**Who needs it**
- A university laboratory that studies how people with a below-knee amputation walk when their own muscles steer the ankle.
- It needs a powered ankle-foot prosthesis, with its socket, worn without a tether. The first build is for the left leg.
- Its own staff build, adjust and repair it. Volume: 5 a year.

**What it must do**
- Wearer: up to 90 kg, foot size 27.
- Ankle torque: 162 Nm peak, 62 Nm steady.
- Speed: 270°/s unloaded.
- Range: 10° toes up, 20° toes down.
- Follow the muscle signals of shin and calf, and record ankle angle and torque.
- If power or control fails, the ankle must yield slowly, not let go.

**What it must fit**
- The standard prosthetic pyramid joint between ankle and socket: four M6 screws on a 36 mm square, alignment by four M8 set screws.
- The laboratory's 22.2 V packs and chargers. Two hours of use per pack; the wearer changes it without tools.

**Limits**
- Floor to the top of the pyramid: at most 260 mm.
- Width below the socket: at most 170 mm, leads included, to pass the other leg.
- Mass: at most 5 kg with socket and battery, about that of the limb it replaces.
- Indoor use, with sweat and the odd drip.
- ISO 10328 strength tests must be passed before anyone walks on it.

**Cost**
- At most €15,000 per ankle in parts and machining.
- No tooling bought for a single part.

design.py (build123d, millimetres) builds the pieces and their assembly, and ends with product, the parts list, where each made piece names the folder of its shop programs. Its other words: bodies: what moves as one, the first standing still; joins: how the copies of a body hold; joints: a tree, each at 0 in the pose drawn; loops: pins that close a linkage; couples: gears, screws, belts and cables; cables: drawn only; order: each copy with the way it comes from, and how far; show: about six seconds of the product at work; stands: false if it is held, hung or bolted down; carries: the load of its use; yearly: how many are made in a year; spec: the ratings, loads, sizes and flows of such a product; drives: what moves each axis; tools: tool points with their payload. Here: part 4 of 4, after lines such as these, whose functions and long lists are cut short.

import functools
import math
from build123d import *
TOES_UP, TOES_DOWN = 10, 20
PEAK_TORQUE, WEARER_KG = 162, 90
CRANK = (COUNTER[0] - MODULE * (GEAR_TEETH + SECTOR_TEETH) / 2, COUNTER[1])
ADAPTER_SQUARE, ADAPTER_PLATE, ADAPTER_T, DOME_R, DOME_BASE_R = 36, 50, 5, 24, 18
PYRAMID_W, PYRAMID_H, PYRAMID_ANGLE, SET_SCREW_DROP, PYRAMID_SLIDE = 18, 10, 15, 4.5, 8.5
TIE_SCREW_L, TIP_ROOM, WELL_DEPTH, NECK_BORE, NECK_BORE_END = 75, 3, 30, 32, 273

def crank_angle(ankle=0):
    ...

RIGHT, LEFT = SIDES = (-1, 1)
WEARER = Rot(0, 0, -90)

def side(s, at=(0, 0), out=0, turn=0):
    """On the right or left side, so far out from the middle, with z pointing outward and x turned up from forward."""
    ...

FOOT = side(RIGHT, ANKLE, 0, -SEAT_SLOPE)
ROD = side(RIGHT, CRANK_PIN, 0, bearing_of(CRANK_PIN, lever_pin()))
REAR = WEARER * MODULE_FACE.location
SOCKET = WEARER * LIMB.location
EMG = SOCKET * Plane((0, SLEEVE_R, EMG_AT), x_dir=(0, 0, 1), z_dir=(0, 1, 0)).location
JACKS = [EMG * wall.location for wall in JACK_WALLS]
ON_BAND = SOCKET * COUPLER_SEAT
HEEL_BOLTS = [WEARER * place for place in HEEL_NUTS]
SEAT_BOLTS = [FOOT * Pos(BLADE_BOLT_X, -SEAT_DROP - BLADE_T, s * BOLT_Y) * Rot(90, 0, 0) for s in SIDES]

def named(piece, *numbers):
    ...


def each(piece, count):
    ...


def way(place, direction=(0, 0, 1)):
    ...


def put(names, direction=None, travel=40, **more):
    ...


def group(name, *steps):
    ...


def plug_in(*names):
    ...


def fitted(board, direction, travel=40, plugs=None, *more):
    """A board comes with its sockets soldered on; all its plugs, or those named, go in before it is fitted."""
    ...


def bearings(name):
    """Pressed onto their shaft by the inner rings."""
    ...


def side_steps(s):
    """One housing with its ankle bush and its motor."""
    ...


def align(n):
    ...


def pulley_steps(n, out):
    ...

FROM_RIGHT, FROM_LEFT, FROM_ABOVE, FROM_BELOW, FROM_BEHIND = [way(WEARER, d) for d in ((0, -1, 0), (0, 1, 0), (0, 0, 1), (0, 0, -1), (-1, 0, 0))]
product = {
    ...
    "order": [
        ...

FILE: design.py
        group("linkage", put("Crank-1"),
              group("link", put("Force link-1"), put(each("Link bush", 2), FROM_LEFT, 18), put("Strain gauge-1", way(ROD, (0, -1, 0)), 10), put("Strain gauge-2", way(ROD, (0, 1, 0)), 10), put("Cable tie-1", in_place="tied")),
              put("@link", way(side(RIGHT, CRANK, 0, crank_angle()), (1, 0, 0)), 25), put("Crank pin-1", FROM_LEFT, 55), put("Circlip-1", FROM_RIGHT, 25), *bearings("Crank")),
        put("@linkage", FROM_LEFT, 70), *pulley_steps(2, FROM_LEFT),
        group("core", put("Core-1"), put(named("Dowel", 1, 2), FROM_RIGHT, 10), put(named("Dowel", 3, 4), FROM_LEFT, 10),
              *[put(f"{piece}-{n}", out, 20) for n, out in ((1, FROM_RIGHT), (2, FROM_LEFT)) for piece in ("Stop pad", "Sector pad", "Keeper washer", "Keeper screw")]),
        put("@core", FROM_LEFT, 70), put(named("Frame screw", *range(1, 7)), FROM_RIGHT, 30), put("Belt-2", FROM_LEFT, 30),
        group("left side", *side_steps(LEFT)), put("@left side", FROM_LEFT, 40), put(named("Frame screw", *range(7, 13)), FROM_LEFT, 30),
        put("Left carrier-1", FROM_LEFT, 30), put(named("Carrier screw", 5, 6, 7, 8), FROM_LEFT, 25),
        put("Foot bracket-1", way(FOOT, (0, -1, 0)), 45), put("Right axle-1", FROM_RIGHT, 40), put("Left axle-1", FROM_LEFT, 40), put("Axle screw-1", FROM_RIGHT, 45), put("Encoder magnet-3", FROM_LEFT, 8),
        put("Lever pin-1", FROM_LEFT, 60), put("Circlip-2", FROM_RIGHT, 15),
        *fitted("Motor encoder board-1", FROM_RIGHT, 10), put("Motor cap-1", FROM_RIGHT, 10), put(named("Motor cap screw", 1, 2), FROM_RIGHT, 10),
        *fitted("Motor encoder board-2", FROM_LEFT, 10), put("Motor cap-2", FROM_LEFT, 10), put(named("Motor cap screw", 3, 4), FROM_LEFT, 10),
        put("Ankle cap-1", FROM_RIGHT, 25), put(named("Ankle cap screw", 1, 2), FROM_RIGHT, 25),
        *fitted("Ankle encoder board-1", FROM_LEFT, 25), put("Encoder cap-1", FROM_LEFT, 25), put(named("Ankle cap screw", 3, 4), FROM_LEFT, 25),
        put("Main blade-1", way(SEAT_BOLTS[0]), 20), put(named("Blade washer", 1, 2), way(SEAT_BOLTS[0]), 10), put(each("Seat bolt", 2), way(SEAT_BOLTS[0]), 30),
        group("heel", put("Heel blade-1"), put("Heel pad-1", FROM_ABOVE, 10)), put("@heel", way(HEEL_BOLTS[0], (0, 0, -1)), 20),
        put(named("Blade washer", 3, 4), way(HEEL_BOLTS[0]), 10), put(each("Heel bolt", 2), way(HEEL_BOLTS[0]), 20),
        put(each("Low standoff", 4), FROM_BEHIND, 15), *fitted("Driver board-1", FROM_BEHIND, 20, ("right sensor A", "right bus")), put(named("High standoff", 1, 2, 3, 4), FROM_BEHIND, 15),
        *fitted("Driver board-2", FROM_BEHIND, 20, ("left sensor A", "left sensor B", "left gauge", "left bus")), put(named("High standoff", 5, 6, 7, 8), FROM_BEHIND, 15),
        put("Driver cover-1", FROM_BEHIND, 35), put(each("Cover screw", 4), FROM_BEHIND, 10), *plug_in("right phases", "right supply", "left phases", "left supply"),
        *[put(tie, in_place="tied") for tie in named("Cable tie", 2, 3, 4)],
        put("Module mount-1", way(REAR, (1, 0, 0)), 20), put(each("Mount screw", 4), way(REAR, (1, 0, 0)), 15),
        group("module", put("Module case-1"), put(named("Case insert", 1, 2, 3, 4), way(REAR, (0, 0, -1)), 8), put(named("Case insert", 5, 6, 7, 8), way(REAR), 8), put(each("Small insert", 8), way(REAR), 25),
              put("Antenna jack-1", path=[way(REAR, (0, -18, 0)), way(REAR, (0, 0, 30))]), put("Antenna nut-1", FROM_LEFT, 10), put("Antenna-1", FROM_LEFT, 10),
              put("Grommet-1", FROM_RIGHT, 10), put(named("Grommet", 2, 3), FROM_LEFT, 10), put("Main switch-1", FROM_RIGHT, 20),
              *fitted("Computer-1", way(REAR), 35, None, put("USB plug-1", way(REAR, (-1, 0, 0)), 12)), put(named("Board screw", 1, 2, 3, 4), way(REAR), 20),
              *fitted("Power board-1", way(REAR), 20, ("5 V out", "switch")), put(named("Board screw", 5, 6, 7, 8), way(REAR), 20), *plug_in("left drive", "right drive"),
              group("lid", put("Module lid-1"), put("Battery pad-1", way(REAR, (1, 0, 0)), 120)), put("@lid", way(REAR), 15), put(each("Lid screw", 4), way(REAR), 35)),
        put("@module", way(REAR, (1, 0, 0)), 80), put(each("Case screw", 4), way(REAR, (0, 0, -1)), 10),
        put("Pyramid-1", FROM_ABOVE, 10), put(each("Pyramid screw", 4), FROM_ABOVE, 25),
        group("socket", put("Socket-1"), put("Shuttle lock-1", path=[way(SOCKET, (0, 0, 200)), way(SOCKET, (-25, 0, 110))]), put("Lock button-1", way(SOCKET, (0, -1, 0)), 35),
              group("floor", put("Socket plate-1"), put("Socket floor-1", FROM_ABOVE, 10)), put("@floor", path=[[0, 0, WELL_DEPTH], way(SOCKET, (0, 0, 150)), way(SOCKET, (-25, 0, 110))]),
              put("Receiver-1", FROM_BELOW, 10), put(each("Receiver screw", 4), FROM_BELOW, 85), align(3),
              # Electrodes and liner go onto the wearer's limb, which then steps into the socket, and the sleeve is rolled up over both
              put("Liner-1", in_place="threaded"), *[put(strip, in_place="threaded") for strip in (*each("Electrode", 2), "Reference electrode-1")], put("Sleeve-1", in_place="wound"),
              put("Reference coupler-1", way(ON_BAND), 10), put("Calf band-1", in_place="wound"), put("Knee band-1", in_place="wound"),
              group("signal unit", put("Signal case-1"), put(each("Signal insert", 4), way(EMG), 10), put(each("Lead socket", 2), path=[way(EMG, (-6, 0, 0)), way(EMG, (0, 0, 15))]), put(each("Lead nut", 2), way(JACKS[0]), 8),
                    *fitted("Signal board-1", way(EMG), 15), put("Cable tie-5", in_place="tied"), put("Signal lid-1", way(EMG), 10), put(each("Signal screw", 4), way(EMG), 12)),
              put("@signal unit", way(EMG), 20), put("Strap-1", in_place="wound"), put("Strap-2", in_place="wound"), put(each("Lead plug", 2), way(JACKS[0]), 9), put("Lead tape-1", in_place="wound")),
        # The rear screw keeps its setting, and the socket hooks over the pyramid with it. A right-angle key or ratchet reaches it from the side, in front of the module
        put("@socket", path=[way(WEARER, (-PYRAMID_SLIDE * math.tan(math.radians(PYRAMID_ANGLE)), 0, PYRAMID_SLIDE)), [0, 0, 20]]), align(1), align(2), align(4),
        put("Battery-1", way(REAR, (1, 0, 0)), 115), *plug_in("battery"),
    ],
    "show": [{"move": {"ankle": angle}, "seconds": seconds} for _ in range(2) for angle, seconds in ((7, 0.4), (-TOES_UP, 1), (TOES_DOWN, 0.6), (-4, 0.6), (0, 0.4))],
    "spec": {"grams": 2420 + 330 + 57 + 900, "volts": 22.2, "run_hours": 2, "loads": [{"joint": "ankle", "newton_metres": PEAK_TORQUE}], "mates": [["Core-1", f"holes {ADAPTER_SQUARE}"]]},
    "carries": [{"on": ["Socket-1"], "newtons": round(1.2 * 9.81 * WEARER_KG)}],  # the peak of a stride
}
